Subject: Walk-behind tiller for hill farms

Hello,

We are a start-up that rents machines to small foothill farms, on terraces that tractors can't reach. We need a self-propelled walk-behind tiller with three augers and a hopper for compost or seed. The first machines must be with farmers by spring planting, and after that we expect to need 20 a year. We have no money for tooling and want to build each machine for under €8,000. Village workshops will repair them with ordinary tools.

In one go it should bore three holes, each at least 110 mm wide and 150 mm deep at that width, with at least 210 mm between centres. Our soil asks for 69 N·m over the three augers together. The machine then drops compost or seed into the holes; the hopper carries 5 kg. It should also open a planting trench while creeping forward.

We will charge 48 V packs. One charge should last 0.6 h at a full 2 kW. The machine should travel at 2 km/h or more, climb 10 degrees on soft ground and keep 120 mm clear underneath. Boring is done on level ground.

Our gates are 900 mm wide, and it has to drive into sheds 1.8 m high. It should weigh no more than 180 kg, so that three people can pull it out of a ditch. Please use the wheels we stock: 10 inch steel rims with tyres 450 mm across and 115 mm wide, held by five M10 bolts on an 86 mm circle.

It will work in rain and mud, at 0 to 40 °C. Moving drive parts must be out of reach of fingers to ISO 13857, and everything must stop when the operator lets go.

Regards

---

**What soil and slope ask for**

A 1,200 W motor with a 90 % efficient gearbox gives 69 N·m at 1,200 × 0.9 / 69 = 15.7 rad/s, or 150 rpm, but leaves nothing for chain and seals. I allow 5 % of the 53 N·m that the chain carries, and 0.5 N·m for each of six bearings and three dust rings: 7.2 N·m. A 1,400 W motor gives 1,400 × 0.9 / 15.7 = 80 N·m, so about 73 N·m reach the augers. Its peak is held at 98 N·m to spare the shear bolts.

I expect a mass of about 209 kg, or 2,100 N with a full hopper. A 10 degree slope takes 365 N of that, and soft ground at a tenth of the weight takes 210 N: 575 N in all. Two driven wheels with 45 N·m each push only 2 × 45 / 0.225 = 400 N, so all four wheels get a geared hub motor. They push 800 N and steer by running the two sides at different speeds. At 30 rpm the 450 mm tyres give 2.5 km/h.

**Lifting the tips without hitting the shed roof**

A head fixed upright is the simplest layout. With the cage of augers drawn up 300 mm, though, the tips clear the ground by only 70 mm, and the gearmotor's top is already 1,816 mm up, above the shed's limit. Another 50 mm for the clearance would take it to 1,866 mm.

So the cage slides on a cradle that leans back 44 degrees. Drawn up and laid back, the tips clear the ground by about 229 mm. The cage is always drawn up before it swings.

Upright, the rear flight passes 12 mm in front of the front beam. A straight beam at the rails' ends would be in its way, so the beam is stepped back in the middle.

The loaded cage weighs 794 N and its axis is 235 mm from the pivot, which makes 187 N·m upright. The 4,000 N tilt actuator has a lever of at least 148 mm, or 592 N·m. Its screw locks itself, so it also holds the head. If it stalls at 4,800 N with the head on its rests, the 20 mm cross pin sees about 526 MPa; hence quenched and tempered 42CrMo4.

**Pressing down no harder than the cart weighs**

With the head upright I put the centre of mass 203 mm behind the front axle. The augers work 316 mm ahead of that axle, and the wheelbase is 720 mm. The front wheels then lift at 2,053 × 517 / 1,036 = 1,025 N of thrust. The empty cage already presses with 706 N, so the feed's current limit allows 100 N more from each of two actuators, about 900 N in all.

Drawing out, the pair could pull 2,000 N for a second. That would put 2,000 − 706 = 1,294 N on the soil, and the rear wheels lift at 2,053 × 203 / 316 = 1,319 N, which is too near. The controller therefore caps the pair at 1,500 N: 794 N on the soil with an empty cage, and 706 N to free the augers with a loaded one. One actuator beside the columns would be cheaper, but it would pull 235 mm off the cage's axis: 353 N·m, or 1.1 kN on bushes 322 mm apart. Two side actuators in line with the axis avoid that. The two 30 mm hardened columns then guide the cage, and take the drilling torque and the push of trenching.

**One motor for three augers**

Three smaller gearmotors would need no chain, but with three controllers they cost more than one set, and none could lend torque to an auger in hard soil. One motor drives the rear shaft, and an 08B chain drives the other two. The shafts stand on a 139 mm radius, so the holes are 241 mm apart. The flights are 125 mm across.

At 17 teeth the chain pulls 53 / 0.0346 = 1.5 kN, or 2.8 kN if one auger takes the motor's 98 N·m peak. Each auger hangs on one M6 bolt of class 4.6, which shears at about 20.1 mm² × 240 MPa × 25 mm = 121 N·m. The motor alone can't break it; a stone that stops the auger dead can.

For trenching, the wheels creep at half their rated current and push 400 N. If one auger took all of it halfway down its hole, its 25 mm C45 shaft would see 176 MPa at the lower bearing. It turns as it bends, so fatigue governs, at the set screws and the shear bolt's hole: to be worked out before release.

**Keeping fingers off a chain that must be seen**

A steel band would hide the chain's tension and wear. Three clear polycarbonate panels, 2 mm thick, close the gap between two steel discs instead. The chain reaches a radius of 179.3 mm and the panels begin at 188 mm, which leaves 8.7 mm for a push from outside. The screws clamp on 6 mm sleeves in 8 mm holes, so the plastic can grow in the sun.

**Filling holes after the augers have left**

Compost can't fall into a hole with an auger in it. The hopper therefore sits at the rear, and the cart rolls on 1.1 to 1.3 m before dropping. A plain shutter would let damp compost bridge, so a screw feeds a six-vane drum that breaks lumps, doses them and closes the way when it stops. A 45 mm bore hose leads to a splitter with one mouth over each line of holes.

With walls 125 mm high the trough would hold 6.5 l, or 2.6 kg of dry compost at 0.4 kg/l, as the sloping liner takes up part of it. The walls are therefore 225 mm high, which adds 2.11 × 3.84 × 1.0 dm = 8.1 l. They also keep hands off the screw: an aluminium grid with 30 mm square openings is bolted over the trough, ISO 13857 asks for 120 mm behind such openings, and the screw turns 122 mm below. With the head drawn up and laid back, its sensor lead passes about 35 mm in front of the rim.

**Twenty machines without tooling**

The frame is sawn S235 tube, mostly with 1.2 to 2 mm walls to save mass, welded to laser-cut and folded plate. These parts need no dies, and a village shop can weld them. The funnel, splitter and console are sintered PA12, since a mould would not pay at this volume. Auger teeth are cut from wear plate that is sold hardened, so nothing needs heat treatment.

Actuators, hub motors, bearing units, sprockets and gearmotors are bought.

**Power, leads and stopping**

A 48 V, 25 Ah battery sits low over the rear axle. Leads to the head climb a mast on the cradle and hang in a free loop for the 300 mm stroke. A switch held on the handle and a red stop button each cut every drive, and the wheel brakes close without power. So does a spring brake on the auger motor, without which the augers would run on.

**Building and repairing it**

The frame is welded and painted first, then gets its hub motors, control box and battery. The cradle is pinned in next. The cage is built on the bench with shafts, chain, guard and augers, and lowered onto the columns by hoist. Hopper, console and wiring come last.

An auger comes off with one bolt, with the cage drawn up. The guard panels come off while the cage stays on its columns.

**Check against the brief**

- Holes: met. 125 mm wide for 110, 241 mm apart for 210, about 188 mm deep at full width for 150; a narrower pilot reaches 230 mm.
- Torque: not shown yet. 80 N·m rated at the gearbox leaves 80 − 7.2 = 73 N·m at the augers for the 69 asked, but the losses are estimates. What chain and seals really take is to be tested; above 11 N·m, the motor has to be stronger. Whether 900 N of thrust is enough in stony soil is to be tested.
- Trench: to be tested.
- Filling the holes: missed in part. The splitter reaches the rear hole about 0.2 m before the other two, and its three mouths run at once, so some compost lands beside the holes. Seed: not shown. The drum's vanes run 3 mm clear of their casing, so finer seed can trickle past; a closer seal has to be designed.
- Hopper: 5 kg is met with dry, light compost: 14.6 l × 0.4 kg/l = 5.8 kg. Only a filling under 5 / 14.6 = 0.34 kg/l falls short. Heavier ones pass 5 kg before the trough is full, so they are weighed out; how they run is to be tested.
- 48 V pack: met. Running time: 1,200 Wh / 2,000 W = 0.6 h on paper, with no reserve. Cold and age take some of that, so a larger battery has to be chosen and fitted in. To be tested.
- Speed: met, 2.5 km/h for 2. Slope: the push is enough; grip is to be tested.
- Clearance: met for travel with the cage drawn up and laid back, 137 mm under the rear legs for 120. With the cage parked at the foot of its columns, the tips are only about 14 mm up.
- Gate: met, 816 mm of 900. Shed: met, under 1,600 mm of 1,800 with the cage drawn up and laid back.
- Mass: missed. Frame and equipment 91, wheels 24, cradle 16, tilt actuator 3.5, cage 44, augers 28 and hopper rotors 2 make about 209 kg.
- Wheels: met, five M10 on 86 mm.
- ISO 13857: met for chain, sprockets and hopper screw (5.5 mm gaps round the shafts ask for 10 mm and have over 60), missed for the bare auger shafts outside the discs. There only the held switch protects.
- Letting go cuts every drive: met by the circuit, and brakes close on wheels and auger motor. How long the augers take to stop is to be tested.
- Rain, mud and 0 to 40 °C: to be tested. Bearings are sealed and the cage drains, but the column bushes have no wipers, and the control box's vents only dust filters. Wipers and rain hoods have to be added.
- Repair with ordinary tools: met for augers and guard; lifting the cage off needs a hoist, and whether the workshops have one is still to be asked.
- €8,000: not costed; parts and hours have to be priced first. The single auger motor, bought drives and sawn, cut and folded parts serve it.
- First machines by spring: open until the delivery times of the bought drives are known.

To do next. The model that follows has none of this yet; all three hold up its release:

1. Put fixed covers round the auger shafts, to ISO 13857. They have to be split, as the dust rings under the lower disc go in from the side; how the halves are held is to be worked out.
2. Lighten frame and cage by 29 kg plus what these changes, the larger battery, the wipers and the rain hoods add, then work out strength and feed limit afresh.
3. Add a flap to the splitter that fills the rear hole first. What moves it, and where it finds room, is to be worked out.

design.py (build123d, millimetres) builds the pieces and their assembly, and ends with product, the parts list, where each made piece names the folder of its shop programs. Its other words: bodies: what moves as one, the first standing still; joins: how the copies of a body hold; joints: a tree, each at 0 in the pose drawn; stops: copies that meet at the end of a range; loops: pins that close a linkage; couples: gears, screws, belts and cables; rolls: how it runs on the floor; cables: drawn only; order: each copy with the way it comes from, and how far; show: about six seconds of the product at work; along: threaded on before the wire is fixed; digs: goes into the ground; carries: the load of its use; yearly: how many are made in a year; spec: the ratings, loads, sizes and flows of such a product; drives: what moves each axis; tools: tool points with their payload. Part 1 of 5:

FILE: design.py
"""Three-auger tiller on a walk-behind cart: a cage that slides on a tilting cradle, and a compost hopper."""
import functools
import math
from collections import namedtuple

from build123d import *


Tube = namedtuple("Tube", "w h wall length start end holes", defaults=(0, 0, ()))  # along Z, mitred about Y
Round = namedtuple("Round", "d wall length holes", defaults=((),))
Fold = namedtuple("Fold", "line t radius width base holes", defaults=((),))  # middle line in XZ, width along Y
Hole = namedtuple("Hole", "at along d depth tap tap_depth ream pitch", defaults=(0, 0, 0, 0))
UP, DOWN, FORE, AFT, FAR, NEAR = (0, 0, 1), (0, 0, -1), (1, 0, 0), (-1, 0, 0), (0, 1, 0), (0, -1, 0)
SIDES = (-1, 1)
STAND = (Align.CENTER, Align.CENTER, Align.MIN)
PITCH = {3: 0.5, 4: 0.7, 5: 0.8, 6: 1, 8: 1.25, 10: 1.5, 12: 1.75, 16: 2}
CORE = {4: 3.3, 5: 4.2, 6: 5, 8: 6.8, 10: 8.5, 12: 10.2}
THIN, SHEET, PLATE, THICK, HEAVY = 1.52, 3.04, 4.76, 6.35, 9.53  # stock sheet


def sin(a):
    return math.sin(math.radians(a))


def cos(a):
    return math.cos(math.radians(a))


def tan(a):
    return sin(a) / cos(a)


def polar(r, a):
    return r * cos(a), r * sin(a)


def aim(at, z, x=None):
    """A place whose z points along z."""
    return Location(Plane(origin=at, z_dir=z, x_dir=x or (FORE if abs(z[0]) < 0.9 else UP)))


def spot(place, *at):
    return tuple((place * Pos(*at)).position)


def way(place, along):
    return tuple(Vector(spot(place, *along)) - place.position)


def tapped(at, along, size, depth, through=False):
    if through:
        return Hole(at, along, CORE[size], depth + 3 * PITCH[size], size, depth + 2 * PITCH[size])
    return Hole(at, along, CORE[size], depth + 3 * PITCH[size], size, depth)


def one_wall(z, size, d, access):
    """A screw hole in a tube's +Y wall, and a way in for the screw's head through the other."""
    return [Hole((0, size / 2, z), NEAR, d, 7), Hole((0, -size / 2, z), FAR, access, 9)]


def across(z, size, d, x=0):
    """A hole along Y through a bar or tube of that size."""
    return Hole((x, size / 2, z), NEAR, d, size + 4)


# ---------------------------------------------------------------- cart
TYRE_D, TYRE_W, RIM_D, WHEELBASE, TRACK = 450, 115, 282, 720, 700
AXLE_Z = TYRE_D / 2
WHEEL_PCD, WHEEL_BOLTS, DISC_Z, DISC_T = 86, 5, 20, 3.5
WHEEL_HOLES = [(*polar(WHEEL_PCD / 2, k * 360 / WHEEL_BOLTS), DISC_Z) for k in range(WHEEL_BOLTS)]
RAIL_Y, RAIL_REAR, RAIL_END, RAIL_FRONT, TRAY_REAR, TRAY_BAR_X = 250, -970, 270, 285, -1520, -1245
AXLE_L, AXLE_BOLT_Y = 540, 210
AXLE_BEAM = Tube(40, 40, 3, AXLE_L, holes=[Hole((20, 0, AXLE_L / 2 + s * AXLE_BOLT_Y), AFT, 10.2, 44) for s in SIDES])
UNDER_RAIL = Tube(30, 40, 1.5, 1210)
SIDE_RAIL = Tube(40, 50, 1.5, RAIL_END - RAIL_REAR)
FLOOR = AXLE_Z + AXLE_BEAM.w / 2
DECK = FLOOR + UNDER_RAIL.w + SIDE_RAIL.w
CROSS_MEMBER = Tube(50, 40, 1.5, 2 * RAIL_Y - SIDE_RAIL.h)
PIVOT_MEMBER = CROSS_MEMBER._replace(wall=2.5)
# The front beam is stepped: a stub from each corner, a return, and a deep middle part set back, so that the augers can swing upright into the throat
FRONT_BEAM, FRONT_BEAM_X, FRONT_LOW, THROAT_Y = Tube(50, 80, 2, CROSS_MEMBER.length), 80, 292, 100
FRONT_STUB = Tube(40, 60, 1.5, CROSS_MEMBER.length / 2 - THROAT_Y)
FRONT_RETURN = Tube(60, 30, 1.5, RAIL_END - FRONT_STUB.w - FRONT_BEAM_X - FRONT_BEAM.w / 2)
TRAY_END = Tube(40, 40, 1.2, AXLE_BEAM.length)
TRAY_SIDE = Tube(40, 40, 1.2, -WHEELBASE - AXLE_BEAM.w / 2 - TRAY_REAR - TRAY_END.w)
TRAY_BAR = Tube(25, 25, 1.2, 2 * RAIL_Y - TRAY_SIDE.h)
TRAY_LEG = Tube(30, 30, 1.2, 65)
POST, POST_Y, MID_POST_X, REAR_POST_X, REAR_POST_W, REAR_POST_H = 50, 204, -330, -940, 30, 40
BRACE_Y, BRACE_REAR = POST_Y + (POST - REAR_POST_H) / 2, REAR_POST_X + REAR_POST_W / 2
POST_GAP = MID_POST_X - POST / 2 - BRACE_REAR
BEAM_Z, BRACE_Z, TOP_BAR_Z, BRACE = 360, 520, 1060, 25
ISOLATOR_X, ISOLATOR_PITCH = -560, 36
INNER_BEAM = Tube(40, 40, 1.2, POST_GAP, holes=[h for s in SIDES for h in one_wall(ISOLATOR_X + s * ISOLATOR_PITCH / 2 - BRACE_REAR, 40, 5.5, 11)])
LEVEL_BRACE = Tube(BRACE, BRACE, 1.2, POST_GAP)
CROSS_BRACE = Tube(30, 30, 1.5, 2 * BRACE_Y - REAR_POST_H)
SADDLE_BAR, SADDLE_BAR_Z = Tube(30, 30, 1.5, 2 * POST_Y - POST), 760
LOWER_SLOPE, UPPER_SLOPE, BRACE_FOOT_Z, KNEE_X = 26, 58, 552, -820
KNEE_Z = BRACE_FOOT_Z + (MID_POST_X - POST / 2 - KNEE_X) * tan(LOWER_SLOPE)
LOWER_BRACE = Tube(BRACE, BRACE, 1.2, (MID_POST_X - POST / 2 - KNEE_X) / cos(LOWER_SLOPE), LOWER_SLOPE, -(UPPER_SLOPE - LOWER_SLOPE) / 2)
UPPER_BRACE = Tube(BRACE, BRACE, 1.2, (KNEE_X - BRACE_REAR) / cos(UPPER_SLOPE), (UPPER_SLOPE - LOWER_SLOPE) / 2, UPPER_SLOPE)
UPRIGHT_X, STRAP_W, REAR_STRAP_T, STRAP_TOP_Y, STRAP_FOOT_Y, STRAP_KNEE_Z = -890, 34, 1.9, 45, 120, 740
BRACE_UPRIGHT = Tube(20, 20, 1.2, KNEE_Z + (KNEE_X - UPRIGHT_X) * tan(UPPER_SLOPE) - BRACE / 2 / cos(UPPER_SLOPE) - BRACE_Z - BRACE / 2, 0, -UPPER_SLOPE)
PAN_X, PAN_LENGTH = -697, 316

HANDLE_D, HANDLE_WALL, HANDLE_R, HANDLE_SLOPE, GRIP_SLOPE = 42, 1.5, 110, 31.5, 9
HANDLE_FOOT, HANDLE_TAIL, HANDLE_RISE, HANDLE_GRIP = (245, 372), 22, 1585, 445
CONSOLE_AT, CONSOLE_PITCH, LEG_AT = 1145, 44, 1450  # along the rail from the foot bolt
HANDLE = Pos(HANDLE_FOOT[0], 0, HANDLE_FOOT[1]) * Rot(0, HANDLE_SLOPE, 0)
POST_BOLT_AT = (HANDLE_FOOT[0] - REAR_POST_X) / cos(HANDLE_SLOPE)


def rail(s, side=-1):
    """A place on a handle rail: x down the rail, z square to it."""
    return HANDLE * Pos(-s, side * RAIL_Y, 0)


SEAM_AT, HANDLE_KINK = HANDLE_RISE - 86, HANDLE_SLOPE - GRIP_SLOPE
GRIP_AT = (-HANDLE_RISE - HANDLE_GRIP * cos(HANDLE_KINK), -HANDLE_GRIP * sin(HANDLE_KINK))
GRIP_SWITCH_Y, GRIP_SCREWS, GRIP_LEAD, GROMMET_AT = 115, (-3, 13), -14, SEAM_AT + 30  # the hold-to-run switch's lead runs inside the bow
GRIP = Pos(GRIP_AT[0], GRIP_SWITCH_Y, GRIP_AT[1]) * Rot(0, 90 - HANDLE_SLOPE, 0)  # on the bow's cross bar, z forward
GRIP_SEAT = round(math.sqrt((HANDLE_D / 2 - HANDLE_WALL) ** 2 - 3.5 ** 2), 2)  # its screws' heads bear inside the front wall, and go in through the rear one
BOW_HOLES = [*(Hole(spot(GRIP, 0, y, s * HANDLE_D / 2), way(GRIP, (0, 0, -s)), d, 6) for y in GRIP_SCREWS for s, d in ((1, 4.5), (-1, 8))),
             Hole(spot(GRIP, 0, GRIP_LEAD, HANDLE_D / 2), way(GRIP, DOWN), 8, 6), Hole((-GROMMET_AT, -RAIL_Y, -HANDLE_D / 2), UP, 8, 6)]
RAIL_SLEEVE, SLEEVES_AT = Round(12, 1.5, HANDLE_D), (0, POST_BOLT_AT, LEG_AT)  # the M8 bolts clamp through these, not across the hollow rail
HANDLE_RAIL = Round(HANDLE_D, HANDLE_WALL, HANDLE_TAIL + SEAM_AT, [*(across(HANDLE_TAIL + s, HANDLE_D, RAIL_SLEEVE.d + 0.2) for s in SLEEVES_AT),
                                                                   *(Hole((HANDLE_D / 2, 0, HANDLE_TAIL + CONSOLE_AT + s * CONSOLE_PITCH / 2), AFT, 5.5, HANDLE_D + 4) for s in SIDES)])
POST_BOLT_Z = spot(rail(POST_BOLT_AT), 0, 0, 0)[2]
REAR_POST = Tube(REAR_POST_W, REAR_POST_H, 1.5, 810, holes=one_wall(POST_BOLT_Z - DECK, REAR_POST_H, 9, 15))
FOOT_GAP, FOOT_HEIGHT, FOOT_DEPTH, FOOT_T = 42.2, 72, 66, 3
RAIL_CAP_DROP, RAIL_CAP_H, RAIL_CAP_R, RAIL_CAP_PITCH, RAIL_CAP_BOLT_Z = 5, 70, 22, 22, 50  # from the deck
FOOT_BRACKET = Fold([(s * (FOOT_GAP + FOOT_T) / 2, z) for s, z in ((-1, FOOT_DEPTH), (-1, FOOT_T / 2), (1, FOOT_T / 2), (1, FOOT_DEPTH))], FOOT_T, 3.5, FOOT_HEIGHT, 1,
                    [Hole((-30, HANDLE_FOOT[1] - DECK - FOOT_HEIGHT / 2, RAIL_FRONT - HANDLE_FOOT[0]), FORE, 9, 60),
                     *(Hole((s * RAIL_CAP_PITCH / 2, RAIL_CAP_BOLT_Z - FOOT_HEIGHT / 2, 0), UP, 6.6, FOOT_T + 3) for s in SIDES)])
CABLE_HOOK = Fold([(0, SHEET / 2), (0, 55), (32, 55), (32, 25)], SHEET, 3.2, 20, 1)
HOOK_Z, POST_STAY_YS = 935, (243, 266)
POST_STAY = Tube(12, 12, 1, HOOK_Z - SHEET / 2 - DECK)  # two slim members outside each rear post, tied to it by the hook

# turned pieces: (radius, z) round the section
HUB_MOTOR_D, HUB_AXLE_D, HUB_IN, HUB_OUT, HUB_D, HUB_FLANGE_D, HUB_TOP = 130, 25, -60, 6, 52, 108, 49
AXLE_END, AXLE_COLLAR, AXLE_BUSH_L = (AXLE_L - TRACK) / 2, 6, 74
AXLE_BUSH = [(r, AXLE_END + z) for r, z in ((13, -AXLE_BUSH_L), (16, -AXLE_BUSH_L), (16.9, 1 - AXLE_BUSH_L), (16.9, 0), (19.5, 0), (19.5, AXLE_COLLAR - 0.5), (19, AXLE_COLLAR), (13, AXLE_COLLAR),
                                            (HUB_AXLE_D / 2, AXLE_COLLAR - 0.5), (HUB_AXLE_D / 2, 0.5 - AXLE_BUSH_L))]
AXLE_HOLES = [across(AXLE_BOLT_Y - TRACK / 2, 34, 10.2)]

# ---------------------------------------------------------------- cradle
# The cage slides on two columns of the cradle, and is parked at their foot. Drawn up, it swings upright with its tips 70 above the ground, and is fed down 230 deep
TILT, CLOCK, STROKE = 44, 20, 300
CRADLE = Pos(174, 0, 720) * Rot(0, -TILT, 0)  # the foot of the cage at rest: u forward, w up its axis
HEAD = CRADLE * Rot(0, 0, -CLOCK)
COLUMN_U, COLUMN_Y, COLUMN_D, COLUMN_BORE, PIVOT_W = -235, 70, 30, 18, -110
PIVOT, PIVOT_TUBE = spot(CRADLE, COLUMN_U, 0, PIVOT_W), Tube(50, 50, 3, 330)
COLUMN_FOOT = PIVOT_W + PIVOT_TUBE.h / 2
COLUMN_BOLT_Z = 35
COLUMN_SOCKET = Round(40, 4.9, 2 * COLUMN_BOLT_Z, [Hole((20, 0, COLUMN_BOLT_Z), AFT, 8.2, 44)])
COLUMN = Round(COLUMN_D, (COLUMN_D - COLUMN_BORE) / 2, 740, [Hole((COLUMN_D / 2, 0, COLUMN_BOLT_Z), AFT, 8.2, COLUMN_D + 4)])  # hollow shafting
CABLE_MAST, MAST_U = Tube(25, 25, 1.2, 720), -240
PIVOT_BOSS = [(13.5, -22), (21, -22), (21.9, -21), (21.9, 0), (24.5, 0), (24.5, 5.5), (24, 6), (13.5, 6), (13, 5.5), (13, -21.5)]
PIVOT_BUSH = [(10.4, -18), (12.5, -18), (13.035, -17), (13.035, 6), (17, 6), (17, 9), (10.4, 9), (10.06, 8.6), (10.06, -17.6)]  # 0.07 tight, which closes its bore by 0.05
LUG_GAP, PIN_LOCK_R = 9.6, 17
PIVOT_PIN = [(0, -34), (9, -34), (9.98, -33), (9.98, 0), (24, 0), (24, 3.5), (23.5, 4), (0, 4)]
PIN_HOLES = [Hole((PIN_LOCK_R, 0, 4), DOWN, 6.6, 8)]
# The tilt cylinder pushes on a cross pin in two round bosses, which lie in the seats of the upright stands when the head is parked
BOSS_U, BOSS_W, BOSS_END, CROSS_PIN_D, CHEEK_R = -288, 58, 188, 20, 24
CHEEK_Y = CABLE_MAST.h / 2
TILT_BOSS = Round(32, 5.8, BOSS_END - CHEEK_Y - THICK)
CROSS_PIN = Round(CROSS_PIN_D, 0, 2 * BOSS_END, [tapped((0, 0, z), along, 6, 14) for z, along in ((0, UP), (2 * BOSS_END, DOWN))])
BOSS_CAP_H = 10
BOSS_CAP = [(3.3, 0), (19.5, 0), (20, 0.5), (20, 4), (18, 6), (13, 6), (13, 8), (11, BOSS_CAP_H), (3.3, BOSS_CAP_H)]
CHEEK_HOLES = [Hole((BOSS_U, BOSS_W, THICK), DOWN, 20.5, 14)]
STAND_Y, STAND_X, STAND_TOP, STAND_EYE_R = PIVOT_TUBE.length / 2 + LUG_GAP, -165, 552, 26
STAND_WINDOW, STAND_WINDOW_AT = (26, 96), (-146, 484)
STAND_HOLES = [Hole((PIVOT[0], PIVOT[2], THICK), DOWN, 19.5, 14, ream=20.03), tapped((PIVOT[0], PIVOT[2] - PIN_LOCK_R, THICK), DOWN, 6, THICK, True)]
STAY_RISE, STAY_EYE, STAY_STROKE = 35, 24, 150
STAY_FOOT, STAY_TOP = Vector(MID_POST_X + PIVOT_MEMBER.w / 2 + STAY_RISE, 0, DECK - PIVOT_MEMBER.h / 2), Vector(spot(CRADLE, BOSS_U, 0, BOSS_W))
STAY_LENGTH = (STAY_TOP - STAY_FOOT).length
STAY = aim(STAY_FOOT, tuple((STAY_TOP - STAY_FOOT).normalized()), FAR)
STAY_LUG_Y = STAY_EYE / 2 + 0.8
STAY_CLIP_D, STAY_CLIP_Z, STAY_CLIP_W = 9, -2 * (STAY_LUG_Y + THICK) - 0.6, 1.3  # DIN 6799
STAY_PIN = [(0, -44), (5.4, -44), (5.95, -43.4), (5.95, STAY_CLIP_Z - STAY_CLIP_W), (STAY_CLIP_D / 2, STAY_CLIP_Z - STAY_CLIP_W), (STAY_CLIP_D / 2, STAY_CLIP_Z), (5.95, STAY_CLIP_Z),
            (5.95, 0), (9, 0), (9, 3.5), (8.5, 4), (0, 4)]
SADDLE, SADDLE_U, SADDLE_W = Tube(POST, POST, 1.2, 190), -286, 260
MID_POST = Tube(POST, POST, 1.5, CRADLE.position.Z + (SADDLE_U - POST / 2 + (CRADLE.position.X - MID_POST_X) * cos(TILT)) / sin(TILT) - DECK, 0, TILT - 90)
# Each half of the yoke is a thin horn that strips soil off a flight: the outer corner of its foot, then three points each of its front and its rear edge
YOKE_TOP, YOKE_SEAT_Y, YOKE_ROOT_Y, STRIP_R = -30, 240, 140, 68
NEAR_HORN = [(-28, -292), (24, -300), (68, -225), (82, -110), (44, -100), (18, -175), (-28, -218)]
FAR_HORN = [(-28, 260), (30, 260), (92, 160), (80, 30), (50, 36), (45, 150), (-28, 212)]
ARM_NOSE, SCRAPER_Z, SCRAPER_W, SCRAPER_LINE = 14, -66, 16, [(8, -62), (8, 22), (32, 60), (38, 124)]  # a second tine under the near horn, on the nose of its arm

# ---------------------------------------------------------------- cage
RING_D, RING_W, RING_T, CAGE_H, LID_PLAY = 390, 50, 2.5, 605, 2
LOWER_RING_D = RING_D + 2 * LID_PLAY  # the bars stand on it, clear of the lid's ring
DRAIN_D, DRAIN_AT = 12, polar(186, 180 + CLOCK)  # lets rain out of the lower ring, at its lowest point when parked
BAR_W, BAR_H = 40, 30
BAR_Y = LOWER_RING_D / 2 + BAR_H / 2
ACTUATOR_Y, ACTUATOR_Z, ACTUATOR_TOP, ACTUATOR_SCREWS, NOSE_Z, BOOT_LEAD_Z = 272, 25, 636, (108, 132, 400, 424), 38, 28
SLIDE_BAR, SLIDE_BAR_X, SLIDE_BAR_ZS, SLIDE_BOLTS = (8, 26), 23, (-36, 450), (-24, 0)  # each actuator's slide bar leaves it beside the nose
FEED_BRACKET_Y = ACTUATOR_Y - SLIDE_BAR_X + PLATE / 2
FEED_BRACKET = Fold([(-30, YOKE_TOP + PLATE / 2), (0, YOKE_TOP + PLATE / 2), (0, 40)], PLATE, 5, 46, 1, [Hole((5, 0, ACTUATOR_Z + z), AFT, 9, 10) for z in SLIDE_BOLTS])
BACK_BAR, BAR_ANGLES, RING_PULL_Z = Tube(BAR_W, BAR_H, 1.5, CAGE_H - HEAVY), (180, 0, 50), 385  # from +Y
SIDE_BAR = BACK_BAR._replace(holes=[h for z in ACTUATOR_SCREWS for h in one_wall(ACTUATOR_Z + z, BAR_H, 9, 15)])
BAR_SLEEVE = Round(14, 1.8, BAR_W + 2)  # the ring pull is clamped on its ends, not across the hollow bar
NEAR_BAR = SIDE_BAR._replace(holes=[*SIDE_BAR.holes, Hole((BAR_W / 2, 0, RING_PULL_Z), AFT, 14.29, BAR_W + 4)])  # a 9/16 inch drill
DISC_D, LOWER_Z, UPPER_Z, DISC_TAB = 344, 326, 482, 30
COLUMNS = [spot(Rot(0, 0, CLOCK), COLUMN_U, s * COLUMN_Y, 0)[:2] for s in SIDES]
BUSH_D, BUSH_L, BUSH_FLANGE = 35, 22, 3
BUSH_R, BUSH_BORE_R = BUSH_D / 2 + 0.04, COLUMN_D / 2 + 0.12  # 0.08 tight, which closes the bore by 0.06
BUSH = [(15.5, -BUSH_L), (17, -BUSH_L), (BUSH_R, 1 - BUSH_L), (BUSH_R, 0), (20, 0), (20, BUSH_FLANGE), (15.5, BUSH_FLANGE), (BUSH_BORE_R, BUSH_FLANGE - 0.4), (BUSH_BORE_R, 0.4 - BUSH_L)]
TUBE_D, TUBE_BAR, TUBE_OUT, EAR_R = 40, 42, 9, 28
TUBE_L = LOWER_Z + 2 * TUBE_OUT
TUBE_END = [(17, BUSH_L + 1), (BUSH_D / 2, BUSH_L + 1), (BUSH_D / 2, 0.5), (18, 0), (19.5, 0), (TUBE_D / 2, 0.5), (TUBE_D / 2, TUBE_OUT), (TUBE_BAR / 2, TUBE_OUT)]  # a bush seat, and a shoulder for the plate
GUIDE_TUBE = TUBE_END + [(r, TUBE_L - z) for r, z in TUBE_END[::-1]]
# Three slim rods and a post tie the middle of the bottom plate to the lower disc, against the augers' thrust
TIE_RODS, CAGE_POST_AT = [polar(112, 284), polar(98, 34), (0, 0)], polar(72, 110)
TIE_ROD, CAGE_POST = Round(12, 0, LOWER_Z), Round(28, 1.5, LOWER_Z)
ROD_SLEEVE, ROD_SLEEVE_Z, ROD_FERRULE, ROD_COLLAR_D, ROD_COLLAR_PITCH = Round(18, 2.8, 110), 130, Round(22, 4.8, 60), 28, 18
ROD_COLLARS = [*((*TIE_RODS[0], ROD_SLEEVE_Z + z) for z in (-HEAVY, *(ROD_SLEEVE.length + k * ROD_COLLAR_PITCH for k in range(3)))), (*TIE_RODS[1], LOWER_Z - ROD_FERRULE.length - HEAVY)]
SHAFT_COVER, COVER_U = Round(60, 1.5, 168), -22
CAP_Z, CAP_H = 745, 80
SHAFT_CAP = [(30.1, 0), (34, 0), (35, 1), (35, CAP_H - 4), (31, CAP_H), (0, CAP_H), (0, CAP_H - 6), (28, CAP_H - 6), (28, CAGE_H + SHEET + SHAFT_COVER.length - CAP_Z), (30.1, CAGE_H + SHEET + SHAFT_COVER.length - CAP_Z)]
CAP_HOLES = [tapped((-35, 0, 14), FORE, 5, 5, True), Hole((0, 0, CAP_H), DOWN, 11, 10, 12, 8.5, pitch=1)]
CAP_TAP = [tapped((0, 0, HEAVY), DOWN, 8, HEAVY, True)]
LIFT_SPAN, LIFT_OUT, LIFT_D, LIFT_R, LIFT_ANGLE = 80, 24, 8, 12, 5
LID_SCREWS, LID_HOLE = [polar(BAR_Y, 90 + a) for a in BAR_ANGLES], 10.5  # the lid finds its place on the drive shaft before its bolts are tightened

# ---------------------------------------------------------------- auger drive
AUGER_R, AUGER_ANGLES, IDLER_ANGLE = 139, (210, 330, 90), 12  # the rear shaft is driven by the motor; then the front and the far one
AUGER_SEATS = [Rot(0, 0, a) * Pos(AUGER_R, 0, 0) for a in AUGER_ANGLES]
SHAFT_D, SHAFT_FOOT, SHAFT_HOLE = 25, -110.5, 36
BEARING_PITCH, BEARING_L, BEARING_W, BEARING_T, BEARING_D, BEARING_H, RACE_D, RACE_ZS, RACE_SCREW_Z = 76, 95, 64, 11, 58, 20, 34, (2, 29), 24.5  # two-bolt flange unit LF205
BEARING_BOLTS = [(0, s * BEARING_PITCH / 2) for s in SIDES]
AUGER_PAD, AUGER_PLATE_ARM = (76, 136), 40
CHAIN_PITCH, LINKS, TEETH, ROLLER_D, CHAIN_Z, CHAIN_SLACK = 12.7, 78, 17, 8.51, 395, 1  # ISO 606 08B-1
SPROCKET_R = CHAIN_PITCH / 2 / sin(180 / TEETH)
SPROCKET_W, SPROCKET_H, SPROCKET_HUB, DRIVE_PIN_D, SPROCKET_PIN_Z = 7.2, 28, 52, 8, 14
MOTOR_FACE, MOTOR_PITCH, PILOT_D, PILOT_H = 86, 69.6, 50, 2  # NEMA 34 face
MOTOR_Z, MOTOR_L, MOTOR_LEADS = CAGE_H + SHEET, 320, 150  # with the brake behind the motor
OUTPUT_D, OUTPUT_L, OUTPUT_PIN_Z = 40, 32, -20  # the hollow output reaches down through the lid
SHEAR_HOLE, SHEAR_Z = 6.4, -80  # an M6 bolt of class 4.6, which lets go at about 120 N m, before chain or pins
SHAFT_HOLES = [Hole((SHAFT_D / 2, 0, z - SHAFT_FOOT), AFT, d, SHAFT_D + 4) for z, d in ((SHEAR_Z, SHEAR_HOLE), (CHAIN_Z + SPROCKET_PIN_Z, DRIVE_PIN_D), (MOTOR_Z + OUTPUT_PIN_Z, DRIVE_PIN_D))]
DRIVE_SHAFT, FRONT_SHAFT, FAR_SHAFT = (Round(SHAFT_D, 0, length, SHAFT_HOLES[:holes]) for length, holes in ((758, 3), (713, 2), (630, 2)))
# The front shaft spans the whole cage in two chromed sleeves; the lower one stiffens it between its bearings
SLEEVE_D, SLEEVE_WALL, SLEEVE_ZS = 32, 3.4, (-SHEET - RACE_ZS[0], CHAIN_Z + SPROCKET_H - SPROCKET_W / 2)
SLEEVE_TOPS = (LOWER_Z + PLATE + RACE_ZS[0], 576)
LOWER_SLEEVE, UPPER_SLEEVE = (Round(SLEEVE_D, SLEEVE_WALL, math.floor(top - z)) for z, top in zip(SLEEVE_ZS, SLEEVE_TOPS))
DUST_RING_D, DUST_RING_H = 46, 12


def chain_path(idler_r):
    """For each sprocket in turn: its centre, the bearing at which the chain meets it, the angle that it wraps, and the straight run that follows."""
    wheels = [(Vector(polar(r, a)), side) for r, a, side in ((AUGER_R, AUGER_ANGLES[0], 1), (AUGER_R, AUGER_ANGLES[1], 1), (idler_r, IDLER_ANGLE, -1), (AUGER_R, AUGER_ANGLES[2], 1))]
    runs = []
    for (a, side), (b, other) in zip(wheels, wheels[1:] + wheels[:1]):
        gap, step = b - a, (other - side) * SPROCKET_R
        runs.append((math.degrees(math.atan2(gap.Y, gap.X) - math.asin(step / gap.length)), math.sqrt(gap.length ** 2 - step ** 2)))
    return [(centre, runs[k - 1][0] - 90 * side, side * (side * (runs[k][0] - runs[k - 1][0]) % 360), runs[k][1]) for k, (centre, side) in enumerate(wheels)]


def idler_radius():
    """Where the idler leaves the chain its slack."""
    low, high = 60, 125
    while high - low > 1e-6:
        short = sum(abs(wrap) / 360 * TEETH * CHAIN_PITCH + run for *_, wrap, run in chain_path((low + high) / 2)) < LINKS * CHAIN_PITCH - CHAIN_SLACK
        low, high = (low, (low + high) / 2) if short else ((low + high) / 2, high)
    return low


IDLER_R, TAKE_UP = idler_radius(), (-16, 6)  # the idler's spindle is clamped in a slot of each disc, which takes up 2 % of chain
IDLER_D, IDLER_BORE, IDLER_W, IDLER_FOOT = 20, 16, 18, LOWER_Z + PLATE
IDLER_SPINDLE = [(0, IDLER_FOOT + 0.5), (7.5, IDLER_FOOT + 0.5), (IDLER_BORE / 2 - 0.02, IDLER_FOOT + 1), (IDLER_BORE / 2 - 0.02, CHAIN_Z + IDLER_W / 2), (IDLER_D / 2, CHAIN_Z + IDLER_W / 2),
                 (IDLER_D / 2, UPPER_Z - 0.5), (IDLER_D / 2 - 0.5, UPPER_Z), (0, UPPER_Z)]
IDLER_HOLES = [tapped((0, 0, z), along, 8, 16) for z, along in ((IDLER_FOOT + 0.5, UP), (UPPER_Z, DOWN))]
IDLER_SPACER = Round(IDLER_D, 1.8, CHAIN_Z - IDLER_W / 2 - IDLER_FOOT)
IDLER_WASHER_D, IDLER_WASHER_T = 40, 2  # wide enough to keep fingers out of the slots at every setting

# A fixed guard of three clear panels shuts the chain in between the discs, with openings to ISO 13857; a rim in each edge reaches in to the disc
BAND_R, BAND_T, BAND_H, BAND_ARC, BAND_ANGLES = 188, 2, 148, 119.4, (120, -120, 0)  # the seams lie clear of the sprockets
BAND_Z, BAND_RIM_ZS = (LOWER_Z + PLATE + UPPER_Z) / 2, (-BAND_H / 2, BAND_H / 2 - BAND_T)
BAND_RIM_GAP, BAND_TAB_ANGLES, BAND_TAB_ARCS, BAND_NOTCH_ARC = 2, (-40, 0, 40), (4.5, 6, 4.5), 6.4  # the middle tab locates the rim
BAND_SCREW_ANGLE, BAND_SCREW_RISE, BAND_HOLE = 53, 13, 8  # the holes leave the plastic room to grow
BAND_SLEEVE_BORE, BAND_SLEEVE_D, BAND_FLANGE_D, BAND_FLANGE_T = 4.3, 6, 14, 1.5  # the screws tighten on these sleeves, not on the plastic
BAND_SCREW_Z = UPPER_Z - BAND_SCREW_RISE - BAND_Z
BAND_HOLES = [Hole((*polar(BAND_R + BAND_T, s * BAND_SCREW_ANGLE), k * BAND_SCREW_Z), (*polar(-1, s * BAND_SCREW_ANGLE), 0), BAND_HOLE, 2 * BAND_T) for s in SIDES for k in SIDES]
GUARD_LUG_L, GUARD_LUG_H, GUARD_LUG_FOOT, GUARD_LUG_STEP = 34, 19, 14, 7
GUARD_LUG_R = math.sqrt(BAND_R ** 2 - (HEAVY / 2) ** 2)
GUARD_LUG_TAP = [tapped((0, BAND_SCREW_RISE, HEAVY / 2), AFT, 4, 9)]

# ---------------------------------------------------------------- augers
AUGER_TIP, CORE_D, FLIGHT_D, FLIGHT_PITCH, TURNS, FLIGHT_START, FLIGHT_PHASE, AUGER_LOOK = -810, 55, 125, 70, 10, 40, -60, -118
SOCKET_LIP, TIP_BOLT_Z, SOCKET_DEPTH = 5, 20, 60
AUGER_L, AUGER_BOLT_Z = SHAFT_FOOT + SOCKET_DEPTH - AUGER_TIP, SHEAR_Z - AUGER_TIP
AUGER_CORE = Round(CORE_D, 2, AUGER_L - 2 * SOCKET_LIP, [Hole((CORE_D / 2, 0, z - SOCKET_LIP), AFT, d, CORE_D + 4) for z, d in ((TIP_BOLT_Z, 8.5), (AUGER_BOLT_Z, SHEAR_HOLE))])
AUGER_SOCKET = [(11, -SOCKET_DEPTH - 3), (24.5, -SOCKET_DEPTH - 3), (25.35, -SOCKET_DEPTH - 2), (25.35, -SOCKET_LIP), (27.5, -SOCKET_LIP), (27.5, -0.5), (27, 0), (13.4, 0), (12.6, -0.8),
                (12.6, -SOCKET_DEPTH), (11, -SOCKET_DEPTH)]  # its shoulder lines up the bolt's holes and takes the feed's thrust
SOCKET_HOLES = [Hole((CORE_D / 2, 0, AUGER_BOLT_Z - AUGER_L), AFT, SHEAR_HOLE, CORE_D + 4)]
AUGER_PLUG = [(0, 0), (26.5, 0), (27.5, 1), (27.5, SOCKET_LIP), (25.3, SOCKET_LIP), (25.3, 32), (24.3, 33), (19, 33), (19, 8), (0, 8)]
PLUG_HOLES = [Hole((CORE_D / 2, 0, TIP_BOLT_Z), AFT, 8.5, CORE_D + 4)]
Helicoid = namedtuple("Helicoid", "inner outer pitch t turn")
FLIGHT = Helicoid(CORE_D / 2 + 0.1, FLIGHT_D / 2, FLIGHT_PITCH, SHEET, 359.5)  # a turn at a time, with a gap for the weld
TOOTH_L, TOOTH_W, TOOTH_RAKE, TOOTH_BEVEL = 35, 18, 15, 25  # cut from wear plate that is sold hardened, and welded on
BLADE_L, BLADE_H, BLADE_BEVEL = 66, 8, 60  # cuts under the core's blunt end, and wider, so that its cuttings can rise to the flight

# ---------------------------------------------------------------- hopper
HOPPER_SLOPE = 10  # floor and rim fall toward the outlet; the walls stand plumb
HOPPER = Pos(-1051, 0, 1242) * Rot(0, HOPPER_SLOPE, 0)
HOPPER_L, HOPPER_W, HOPPER_H, LIP, RIM_OUT, RIM_RISE = 214, 390, 225, 14, 4, 5.5  # the rim rises toward the end where the screw heaps the compost
RIM = Pos(-HOPPER_H * tan(HOPPER_SLOPE), 0, HOPPER_H) * Rot(RIM_RISE, 0, 0)
GRID_HOLE, GRID_PITCH = 30, 38  # square openings, which ISO 13857 allows at 120 from the screw
GRID_SCREWS = [(s * (HOPPER_L / 2 - 5.5) - y * tan(RIM_RISE) * tan(HOPPER_SLOPE), y) for s in SIDES for y in (-120, 120)]
GRID_TAPS = [tapped((*at, SHEET), DOWN, 4, SHEET, True) for at in GRID_SCREWS]
END_T = SHEET
HOPPER_IN = HOPPER_W / 2 - END_T
CHAMBER_L, CHAMBER_H, CHAMBER_NEAR, CHAMBER_FAR, BAFFLE_Y = 105, 88, -42, 108, -14
WINDOW, WINDOW_AT, PANE_LAP, PANE_T, FRAME_W = (60, 52), (47, 45), 6, 3, 6  # a smoked pane in the baffle shows the drum
SCREW_AT, DRUM_AT = (0, 46), (HOPPER_L / 2 + 30, 44)  # rotors
OUTLET_Y, OUTLET_W, OUTLET_SILL, OUTLET_TOP = (CHAMBER_FAR + BAFFLE_Y) / 2, CHAMBER_FAR - BAFFLE_Y - 2 * END_T - 1, 7.5, 85  # from hopper to chamber
BRACKET_Y, BRACKET_SCREWS, LEG_SCREW_Y = 126, (-70, 36), 163
HOPPER_STAY_AT, HOPPER_STAY_T = (76, -78), 3
LEG_X, _, LEG_Z = spot(HOPPER.inverse() * rail(LEG_AT), 0, 0, 0)
MOUTH_X, MOUTH_L, FUNNEL_H, FUNNEL_WALL, FUNNEL_FLANGE, FLOOR_TAB = 166, 78, 80, 2, 4, 16  # the chamber's whole floor opens into a funnel
FUNNEL_SCREWS = [(x, y) for x in (-27, 27) for y in (-76, 70)]
CHUTE_D, SPOUT_D, CHUTE_LAP = 50, 45, 35
FUNNEL = HOPPER * Pos(MOUTH_X, OUTLET_Y, 0)
FUNNEL_NECK = Rot(0, -HOPPER_SLOPE, 0) * Pos(0, 0, -FUNNEL_H)
CHUTE_TOP = FUNNEL * FUNNEL_NECK * Pos(0, 0, -3)
# A fishtail under the chute cuts the stream in three, and leads a third to the line of each auger's holes
SPLITTER = Pos(CHUTE_TOP.position.X, OUTLET_Y, DECK)
SPLITTER_W, SPLITTER_WALL, SPLITTER_TOP, SPLITTER_NECK, SPLITTER_LOW, SPLITTER_MOUTH = 54, 2, 70, 55, -108, 50
SPLITTER_SCREWS, SPLITTER_EAR = [(-42, s * 20) for s in SIDES], 4
SEAT_TAPS = [tapped((*at, THICK), DOWN, 5, THICK, True) for at in SPLITTER_SCREWS]
MOUTH_YS, KNIFE_EDGES = (-122, -52, 56), [(-6, 12), (6, -40)]  # each mouth lies wholly over a line of holes
CHUTE = Round(CHUTE_D, (CHUTE_D - SPOUT_D) / 2 + 0.02, round(CHUTE_TOP.position.Z - DECK - SPLITTER_TOP - 2))  # pushed on, and held by its clip
# A liner wraps the screw, and its walls stand at 52 and 47 degrees; a slide leads from the paddles down to the drum
LINER_R, LINER_SLOPES, LINER_TOPS, SILL_Z, SLIDE_SLOPE = 41.5, (42, 57), (99, 102), 34, 22


def plumb(x, z):
    """The point at a height on a wall that stands plumb on the sloping floor."""
    return x - z * tan(HOPPER_SLOPE), z


def rim_z(y):
    return HOPPER_H + y * tan(RIM_RISE)


def liner_x(side, z):
    """The middle of the liner's rear (-1) or front (1) wall at a height."""
    slope = LINER_SLOPES[side > 0]
    return SCREW_AT[0] + side * (LINER_R + THIN / 2 + (z - SCREW_AT[1]) * cos(slope)) / sin(slope)


def trough(length, height):
    """Floor, two walls and two inward lips."""
    x, z = length / 2 - THIN / 2, height - THIN / 2
    return [(LIP - x, z), (-x, z), (-x, THIN / 2), (x, THIN / 2), (x, z), (x - LIP, z)]


LINER_KEEL = SCREW_AT[1] - (LINER_R + THIN / 2) * sum(1 / sin(a) for a in LINER_SLOPES) / sum(1 / tan(a) for a in LINER_SLOPES)
LINER = Fold([(liner_x(s, z), z) for s, z in ((-1, LINER_TOPS[0]), (1, LINER_KEEL), (1, LINER_TOPS[1]))], THIN, LINER_R, 2 * HOPPER_IN, 0)
SILL = Pos(liner_x(1, SILL_Z), OUTLET_Y, SILL_Z) * Rot(0, -LINER_SLOPES[1], 0)  # x up the front wall
SLIDE = Pos(spot(SILL, 0, 0, THIN / 2)) * Rot(0, SLIDE_SLOPE, 0)
SLIDE_L, SLIDE_W = (SLIDE.position.Z - THIN) / sin(SLIDE_SLOPE), OUTLET_W - 0.4
HOPPER_SCREWS = [(x, s * BRACKET_Y) for s in SIDES for x in BRACKET_SCREWS] + [(LEG_X, s * LEG_SCREW_Y) for s in SIDES] + [HOPPER_STAY_AT]
HOPPER_GRIPS = [PLATE] * 4 + [PLATE + SHEET] * 2 + [HOPPER_STAY_T]
TROUGH = Fold([plumb(s * (HOPPER_L - THIN) / 2, z) for s, z in ((-1, rim_z(HOPPER_W / 2)), (-1, THIN / 2), (1, THIN / 2), (1, rim_z(HOPPER_W / 2)))], THIN, 1.6, 2 * HOPPER_IN, 1,
              [Hole((x, y, 5), DOWN, 6, 10) for x, y in HOPPER_SCREWS])
CHAMBER_W = CHAMBER_FAR - CHAMBER_NEAR
FLOW_SENSOR_Y, FLOW_SENSOR_Z = 22, 62
CHAMBER_FRONT = Pos(plumb(CHAMBER_L - THIN / 2, FLOW_SENSOR_Z)[0], FLOW_SENSOR_Y - CHAMBER_NEAR - CHAMBER_W / 2, FLOW_SENSOR_Z) * Rot(0, 90 - HOPPER_SLOPE, 0) * Pos(0, 0, THIN / 2)
CHAMBER = Fold([plumb(CHAMBER_L - THIN / 2, THIN + 0.15), plumb(CHAMBER_L - THIN / 2, CHAMBER_H - THIN / 2), plumb(0.15, CHAMBER_H - THIN / 2)], THIN, 1.6, CHAMBER_W, 1,
               [Hole(spot(CHAMBER_FRONT, 0, 0, 0), way(CHAMBER_FRONT, DOWN), 16.2, 3)])
BRACKET_FOOT_X = REAR_POST_X + CROSS_BRACE.w / 2 + PLATE / 2
HOPPER_BRACKET = Fold([(BRACKET_FOOT_X, TOP_BAR_Z - 15), (BRACKET_FOOT_X, TOP_BAR_Z + 35), spot(HOPPER, 72, 0, -PLATE / 2)[::2], spot(HOPPER, -85, 0, -PLATE / 2)[::2]], PLATE, 5, 40, 1,
                      [Hole(spot(HOPPER, x, 0, 2), way(HOPPER, DOWN), 6.6, 10) for x in BRACKET_SCREWS])
LEG_OUT, LEG_IN, LEG_W = RAIL_Y + (HANDLE_D + PLATE) / 2, RAIL_Y - (HANDLE_D + SHEET) / 2, 36
HOPPER_LEG, LEG_STRAP = (Fold([(y, LEG_Z - 14), (y, LEG_Z + rise), (knee, z), (LEG_SCREW_Y - 13, z)], t, radius, LEG_W, 1, [Hole((y + 5, 0, LEG_Z), AFT, 9, 10), Hole((LEG_SCREW_Y, 0, 0), DOWN, 6.6, 10)])
                         for y, rise, knee, z, t, radius in ((LEG_OUT, 34, 204, -PLATE / 2, PLATE, 5), (LEG_IN, 30, 182, -PLATE - SHEET / 2, SHEET, 3.2)))
STAY_LAP_Z = SADDLE_BAR_Z + (SADDLE_BAR.h + HOPPER_STAY_T) / 2
HOPPER_STAY = Fold([*(spot(HOPPER, HOPPER_STAY_AT[0] + x, 0, -HOPPER_STAY_T / 2)[::2] for x in (-14, 22)), (MID_POST_X - 12, STAY_LAP_Z), (MID_POST_X + 12, STAY_LAP_Z)], HOPPER_STAY_T, 4.5, 45, 1,
                   [Hole(spot(HOPPER, HOPPER_STAY_AT[0], 0, 2), way(HOPPER, DOWN), 6.6, 10)])
BEARING_SCREW_R, JOURNAL_D, SMALL_FACE, SMALL_PITCH, SMALL_FLANGE, SMALL_L = 27, 12, 60, 47, 4, 96  # journal and gearmotor
SMALL_TAPS = [tapped((a * SMALL_PITCH / 2, b * SMALL_PITCH / 2, END_T), DOWN, 4, END_T, True) for a in SIDES for b in SIDES]
HOPPER_BEARING = [(JOURNAL_D / 2 + 0.6, -17), (13, -17), (13.9, -16), (13.9, 0), (35, 0), (35, 7), (34, 8), (20, 8), (20, 22), (17, 25), (9, 25), (9, 22), (0, 22), (0, 2), (JOURNAL_D / 2 + 0.08, 2), (JOURNAL_D / 2 + 0.08, -16.5)]
BEARING_HOLES = [Hole((*polar(BEARING_SCREW_R, 90 + k * 120), 8), DOWN, 4.5, 11) for k in range(3)]
BEARING_TAPS = [tapped((*polar(BEARING_SCREW_R, 90 + k * 120), END_T), DOWN, 4, END_T, True) for k in range(3)]
SCREW_FLIGHT, SCREW_TURNS, ROTOR_D = Helicoid(11.1, 39, 44, THIN, 358.5), 4, 22
SCREW_START, PADDLE_L, RETURN_START = 193, 100, 40  # from the far wall; flights of both hands bring 0.19 l a turn to the paddles, which throw it over the sill
DRUM_R, VANES, VANE_GAP = 40, 6, 3  # a cell wheel, overhung on its gearmotor: it breaks lumps, carries them to the funnel, and shuts the way when it stands
SHOE_L, SHOE_H, SHOE_PLAY = 40, 11, 1  # a shoe on the funnel carries the slide on round the drum, so that one vane always closes on them
SMALL_SHAFT, SMALL_PILOT = 10, 16
ROTOR_BORE = [(0, 27), (SMALL_SHAFT / 2 + 0.05, 24), (SMALL_SHAFT / 2 + 0.05, 2), (ROTOR_D / 2 - 0.5, 2), (ROTOR_D / 2, 2.5)]  # z = 0 at the far wall
SCREW_L, DRUM_L, JOURNAL_L = 2 * HOPPER_IN - 0.5, OUTLET_W + 1 - VANE_GAP, 14
SCREW_SHAFT = [*ROTOR_BORE, (ROTOR_D / 2, SCREW_L - JOURNAL_L), (JOURNAL_D / 2, SCREW_L - JOURNAL_L), (JOURNAL_D / 2, SCREW_L - 1), (JOURNAL_D / 2 - 1, SCREW_L), (0, SCREW_L)]
DRUM_SHAFT = [*ROTOR_BORE, (ROTOR_D / 2, DRUM_L), (ROTOR_D / 2 - 1, DRUM_L + 1), (0, DRUM_L + 1)]
ROTOR_HOLES = [Hole((ROTOR_D / 2, 0, 13), AFT, CORE[5], 11.5, 5, 9)]

# ---------------------------------------------------------------- electrics
PAN_TOP = FLOOR + THIN
BATTERY, BATTERY_Y = (290, 150, 170), -84
POLE_X, POLE_Y, POLE_Z = BATTERY[0] / 2 - 25, 50, BATTERY[2] + 10
BOX_W, BOX_L, BOX_H, BOX_Y = 164, 280, 156, 100
GASKET_FREE, GASKET_T, LID_SPACER_D = 3, 2, 8  # closed-cell foam, squeezed by a third down to the spacers
BOX = Pos(PAN_X, BOX_Y, PAN_TOP) * Rot(0, 0, -90)
BOX_SCREWS = [(x, y) for x in (-52, 52) for y in (-124, 124)]
BOX_LID_SCREWS = [(s * (BOX_W / 2 - 9), y) for s in SIDES for y in (-120, 0, 120)]
BOARD, BOARD_AT, BOARD_HOLES, STANDOFF_H = (110, 110), (0, 62), [(x, y) for x in (-50, 50) for y in (-50, 50)], 8
UNITS = {"controller": ((0, -85), (88, 64, 42)), "contactor": ((-30, -23), (40, 34, 56)), "converter": ((28, -23), (54, 34, 56)), "fuse": ((0, -129), (40, 16, 30))}
UNIT_STUDS = [(-50, -85), (50, -85), (-30, -46), (-30, 0), (28, -46), (28, 0), (-26, -129), (26, -129)]
GLAND_PITCH, GLAND_ROWS = 27, (86, 114, 142, 58)
CIRCUITS = ["left feed", "right feed", "console", "stop", "sensor", "hall", "motor", "traction", "screw", "drum", "plus", "minus", "stick", "alarm", "tilt"]
HEAVY_CIRCUITS = ("motor", "traction", "plus", "minus")  # these pass glands and end in ring terminals; the others have a keyed plug outside the box
VENTS, VENT_W, VENT_PITCH, FILTER_T, FAN_T = [(s * 32, 108) for s in SIDES], 60, 50, 8, 15  # filtered inlet with its fan, and outlet
VENT_SCREWS = [(a * VENT_PITCH / 2, b * VENT_PITCH / 2) for a in SIDES for b in SIDES]
GLANDS = {name: ((k % 4 - 1.5) * GLAND_PITCH, GLAND_ROWS[k // 4]) for k, name in enumerate(CIRCUITS)}

SOCKETS = {name: (GLANDS[name][0], y) for y, names in ((48, ("console",)), (39, ("left feed", "right feed")), (24, ("sensor",)), (10, ("screw", "drum"))) for name in names}
SOCKETS |= {"tilt": (1.5 * GLAND_PITCH, 24), "stick": (30, 2), "supply": (-36, -47), "grip": (12, -47), "controller": (32, -47)}
BOX_BODY = Fold([(x + (4 if k == 0 else -4 if k == 5 else 0), z) for k, (x, z) in enumerate(trough(BOX_W, BOX_H))], THIN, 1.6, BOX_L, 2,
                [*(Hole((x, y, 5), DOWN, 5.5, 10) for x, y in BOX_SCREWS), *(Hole((x, y, 5), DOWN, 4, 10) for x, y in UNIT_STUDS),
                 *(Hole((x + BOARD_AT[0], y + BOARD_AT[1], 5), DOWN, 4.2, 10) for x, y in BOARD_HOLES), *(Hole((x, y, BOX_H + 5), DOWN, 5.4, 10) for x, y in BOX_LID_SCREWS)])
STRAP_SCREW = BATTERY[1] / 2 + 14
STRAP_T, STRAP_PAD, STRAP_GAP, STRAP_PAD_Y = 1.5, (25, 3), 2.4, 45  # the straps squeeze rubber pads onto the battery by a fifth
BATTERY_STOP, BATTERY_PLAY = (110, 30), 0.5  # a plate at each end of it
STRAP_HALF = [(BATTERY[1] / 2 + STRAP_T, BATTERY[2] + STRAP_GAP + STRAP_T / 2), (BATTERY[1] / 2 + STRAP_T, STRAP_T / 2), (STRAP_SCREW + 9, STRAP_T / 2)]
STRAP = Fold([(-x, z) for x, z in STRAP_HALF[::-1]] + STRAP_HALF, STRAP_T, 2.25, 30, 2, [Hole((s * STRAP_SCREW, 0, 5), DOWN, 5.5, 10) for s in SIDES])
STRAP_XS = (-790, -640)
PAN_SCREWS = [spot(BOX, x, y, 0)[:2] for x, y in BOX_SCREWS] + [(x, BATTERY_Y + s * STRAP_SCREW) for x in STRAP_XS for s in SIDES]
PAN = Pos(PAN_X, 0, FLOOR) * Rot(0, 0, -90)
PAN_HALF = RAIL_Y - UNDER_RAIL.h / 2 - THIN / 2
FLOOR_PAN = Fold([(-PAN_HALF, 22), (-PAN_HALF, THIN / 2), (PAN_HALF, THIN / 2), (PAN_HALF, 22)], THIN, 1.6, PAN_LENGTH, 1, [Hole((-y, x - PAN_X, 5), DOWN, 5.5, 10) for x, y in PAN_SCREWS])
CONSOLE = rail(CONSOLE_AT)
CONSOLE_REAR, CONSOLE_W, CONSOLE_WALL, CONSOLE_FLOOR, CONSOLE_R, CONSOLE_EDGE = -48, 60, 3, 27, 12, 9
CONSOLE_SHAPE = [(CONSOLE_REAR, 12), (CONSOLE_REAR, 92), (-24, 116), (16, 116), (38, 82), (64, 84), (84, 62), (84, 32), (62, 12)]  # a tall pod for the stop button, and a low one for the toggles
CONSOLE_SCREWS = [(CONSOLE_REAR + 7, 30), (11, 108), (76, 35)]
STOP_AT, TOGGLES, RUN_AT, KNOB_AT, CONSOLE_GLANDS = (-4, 80), [(22, 42), (42, 42), (62, 42), (52, 61)], (52, 58), (-16, 90), [(-10, 52), (14, 52), (2, 73)]
GUARD_T, SEAM_X, SEAM_YS, SEAM_W, SEAM_DEPTH = 1.5, 32, (-14, 2, 18), 2.5, 1.2
TIE_W, TIE_T, POST_TIES, MAST_TIES = 4.8, 1.2, (480, 575, 603, 632), (110, 360, 600)
TIED_MAST = [(-10, -23), (10, -23), (12.5, -20), (12.5, 20)]
DRIVE_BOX, DRIVE_BOX_X, DRIVE_BOX_FOOT = (86, 270, 92), 8, 4  # the wheels' controller, on a shelf behind the front beam
DRIVE_BOX_PLACE = Pos(DRIVE_BOX_X, 0, DECK)
DRIVE_BOX_SCREWS = [(0, s * (DRIVE_BOX[1] / 2 + 11)) for s in SIDES]
SHELF_TAPS = [tapped((0, 0, THICK), DOWN, 6, THICK, True)]
HORN_X, HORN_D, HORN_L, HORN_PITCH, HORN_FOOT = -700, 84, 56, 96, 4
HORN_Z = BEAM_Z + INNER_BEAM.w / 2 + PLATE
HORN_TAPS = [tapped((HORN_X + s * HORN_PITCH / 2, 0, HORN_Z), DOWN, 5, PLATE, True) for s in SIDES]
HORN_BRACKET = Fold([(BRACE_REAR, 424), (-880, 424), (-800, 438), (-770, HORN_Z - PLATE / 2), (HORN_X + 60, HORN_Z - PLATE / 2)], PLATE, 5, 40, 1, HORN_TAPS)


# ---------------------------------------------------------------- features
def drill(holes):
    for hole in holes:
        with Locations(aim(hole.at, hole.along)):
            with Locations((0, 0, -1)):
                Cylinder((hole.ream or hole.d) / 2, hole.depth + 1, align=STAND, mode=Mode.SUBTRACT)
                if hole.tap:
                    Cylinder(hole.tap / 2, hole.tap_depth + 1, align=STAND, mode=Mode.SUBTRACT)


def sawn(tube):
    with BuildPart() as piece:
        with BuildSketch(Plane.XY.offset(-tube.w)):
            RectangleRounded(tube.w, tube.h, 2 * tube.wall)
            RectangleRounded(tube.w - 2 * tube.wall, tube.h - 2 * tube.wall, tube.wall, mode=Mode.SUBTRACT)
        extrude(amount=tube.length + 2 * tube.w)
        split(bisect_by=Plane((0, 0, 0), z_dir=(-tan(tube.start), 0, 1)), keep=Keep.TOP)
        split(bisect_by=Plane((0, 0, tube.length), z_dir=(-tan(tube.end), 0, 1)), keep=Keep.BOTTOM)
        drill(tube.holes)
    return piece.part


def sawn_round(bar, mitre=0):
    with BuildPart() as piece:
        with BuildSketch():
            Circle(bar.d / 2)
            if bar.wall:
                Circle(bar.d / 2 - bar.wall, mode=Mode.SUBTRACT)
        extrude(amount=bar.length + bar.d)
        split(bisect_by=Plane((0, 0, bar.length), z_dir=(-tan(mitre), 0, 1)), keep=Keep.BOTTOM)
        drill(bar.holes)
    return piece.part


def turned(profile, holes=()):
    with BuildPart() as piece:
        with BuildSketch(Plane.XZ):
            Polygon(*profile, align=None)
        revolve(axis=Axis.Z)
        drill(holes)
    return piece.part


def corners(line, radius):
    """For each corner of a line: where its arc begins, its middle, where it ends, and the angle turned (left is positive)."""
    found = []
    for a, b, c in zip(*([Vector(p) for p in line[k:]] for k in range(3))):
        before, after = (b - a).normalized(), (c - b).normalized()
        angle = math.degrees(math.atan2(before.cross(after).Z, before.dot(after)))
        back = radius * tan(abs(angle) / 2)
        found.append((b - before * back, b + (after - before).normalized() * radius * (1 / cos(angle / 2) - 1), b + after * back, angle))
    return found


def strip(line, t, radius):
    """The section of sheet t thick along a middle line, with that inner radius at each bend."""
    bends = corners(line, radius + t / 2)
    points = [Vector(line[0]), *(p for bend in bends for p in bend[:3]), Vector(line[-1])]
    runs = [(Vector(b) - Vector(a)).normalized() for a, b in zip(line, line[1:])]
    heads = [runs[0], *(h for a, b in zip(runs, runs[1:]) for h in (a, (a + b).normalized(), b)), runs[-1]]
    left, right = ([p + Vector(-h.Y, h.X) * s * t / 2 for p, h in zip(points, heads)] for s in (1, -1))
    with BuildSketch() as section:
        with BuildLine():
            for side in (left, right):
                for k in range(0, len(side), 3):
                    Line(side[k], side[k + 1])
                    if k + 3 < len(side):
                        ThreePointArc(*side[k + 1:k + 4])
            Line(left[0], right[0])
            Line(left[-1], right[-1])
        make_face()
    return section.sketch


def folded(fold):
    section = Plane.XZ * strip(fold.line, fold.t, fold.radius)
    with BuildPart() as piece:
        extrude(section, amount=fold.width / 2, both=True)
        drill(fold.holes)
    return piece.part


def radial_slot(angle, inner, outer, width, mode=Mode.SUBTRACT):
    with Locations(polar((inner + outer) / 2, angle)):
        SlotCenterToCenter(outer - inner, width, rotation=angle, mode=mode)


def octagon(z0, z1, size, corner):
    with BuildSketch(Plane.XY.offset(z0)) as section:
        Rectangle(size, size)
        chamfer(section.vertices(), corner)
    return extrude(section.sketch, amount=z1 - z0, dir=UP)


def rod(d, z0, z1, at=(0, 0), mode=Mode.ADD):
    with Locations((*at, z0)):
        Cylinder(d / 2, z1 - z0, align=STAND, mode=mode)


def helicoid(flight, faces=(-1, 1), beyond=0):
    """A right-hand turn of sheet; a face given as other than -1 or 1 lies that far from the middle."""
    rims = [flight.inner - beyond / 2, flight.outer + beyond]
    heights = [flight.t / 2 * math.hypot(1, flight.pitch / (2 * math.pi * r)) for r in flight[:2]]
    slope = (heights[1] - heights[0]) / (flight.outer - flight.inner)
    lower, upper = ([(r, f * (heights[0] + slope * (r - flight.inner)) if abs(f) == 1 else f) for r in rims] for f in faces)
    with BuildPart() as piece:
        with BuildSketch(Plane.XZ):
            Polygon(*lower, *upper[::-1], align=None)
        sweep(path=Edge.make_helix(flight.pitch, flight.pitch * flight.turn / 360, flight.inner), is_frenet=True)
    return piece.part


# ---------------------------------------------------------------- cart pieces
def make_axle_beam():
    return sawn(AXLE_BEAM)


def make_under_rail():
    return sawn(UNDER_RAIL)


def make_side_rail():
    return sawn(SIDE_RAIL)


def make_cross_member():
    return sawn(CROSS_MEMBER)


def make_pivot_member():
    return sawn(PIVOT_MEMBER)


def make_front_beam():
    return sawn(FRONT_BEAM)


def make_beam_cap():
    with BuildPart() as piece:
        with BuildSketch() as outline:
            Rectangle(FRONT_BEAM.w, FRONT_LOW + FRONT_BEAM.h - DECK, align=(Align.CENTER, Align.MIN))
            fillet(outline.vertices().group_by(Axis.Y)[-1], 2 * FRONT_BEAM.wall)
        extrude(amount=SHEET)
    return piece.part


def make_front_stub():
    return sawn(FRONT_STUB)


def make_front_return():
    return sawn(FRONT_RETURN)


def make_tray_side():
    return sawn(TRAY_SIDE)


def make_tray_end():
    return sawn(TRAY_END)


def make_tray_bar():
    return sawn(TRAY_BAR)


def make_tray_leg():
    return sawn(TRAY_LEG)


def make_rear_post():
    return sawn(REAR_POST)


def make_middle_post():
    return sawn(MID_POST)


def make_saddle():
    return sawn(SADDLE)


def make_inner_beam():
    return sawn(INNER_BEAM)


def make_level_brace():
    return sawn(LEVEL_BRACE)


def make_lower_brace():
    return sawn(LOWER_BRACE)


def make_upper_brace():
    return sawn(UPPER_BRACE)


def make_cross_brace():
    return sawn(CROSS_BRACE)


def make_saddle_bar():
    return sawn(SADDLE_BAR)


def make_post_stay():
    return sawn(POST_STAY)


def make_brace_upright():
    return sawn(BRACE_UPRIGHT)


def make_rear_strap():
    """Upright below the top cross brace, then splayed down to the lower one."""
    outline = strip([(STRAP_FOOT_Y, BRACE_Z - 6), (STRAP_TOP_Y, STRAP_KNEE_Z), (STRAP_TOP_Y, TOP_BAR_Z + 10)], STRAP_W, 40)
    with BuildPart() as piece:
        extrude(outline, amount=REAR_STRAP_T, dir=UP)
    return piece.part


def make_rail_cap():
    """A bumper on the foot bracket; x runs up from the deck."""
    with BuildPart() as piece:
        with BuildSketch() as outline:
            with Locations((-RAIL_CAP_DROP, 0)):
                Rectangle(RAIL_CAP_H, SIDE_RAIL.h, align=(Align.MIN, Align.CENTER))
            fillet(outline.vertices().group_by(Axis.X)[0], RAIL_CAP_R)
            fillet(outline.vertices().group_by(Axis.X)[-1], 3)
            with Locations(*[(RAIL_CAP_BOLT_Z, s * RAIL_CAP_PITCH / 2) for s in SIDES]):
                Circle(3.3, mode=Mode.SUBTRACT)
        extrude(amount=SHEET)
    return piece.part
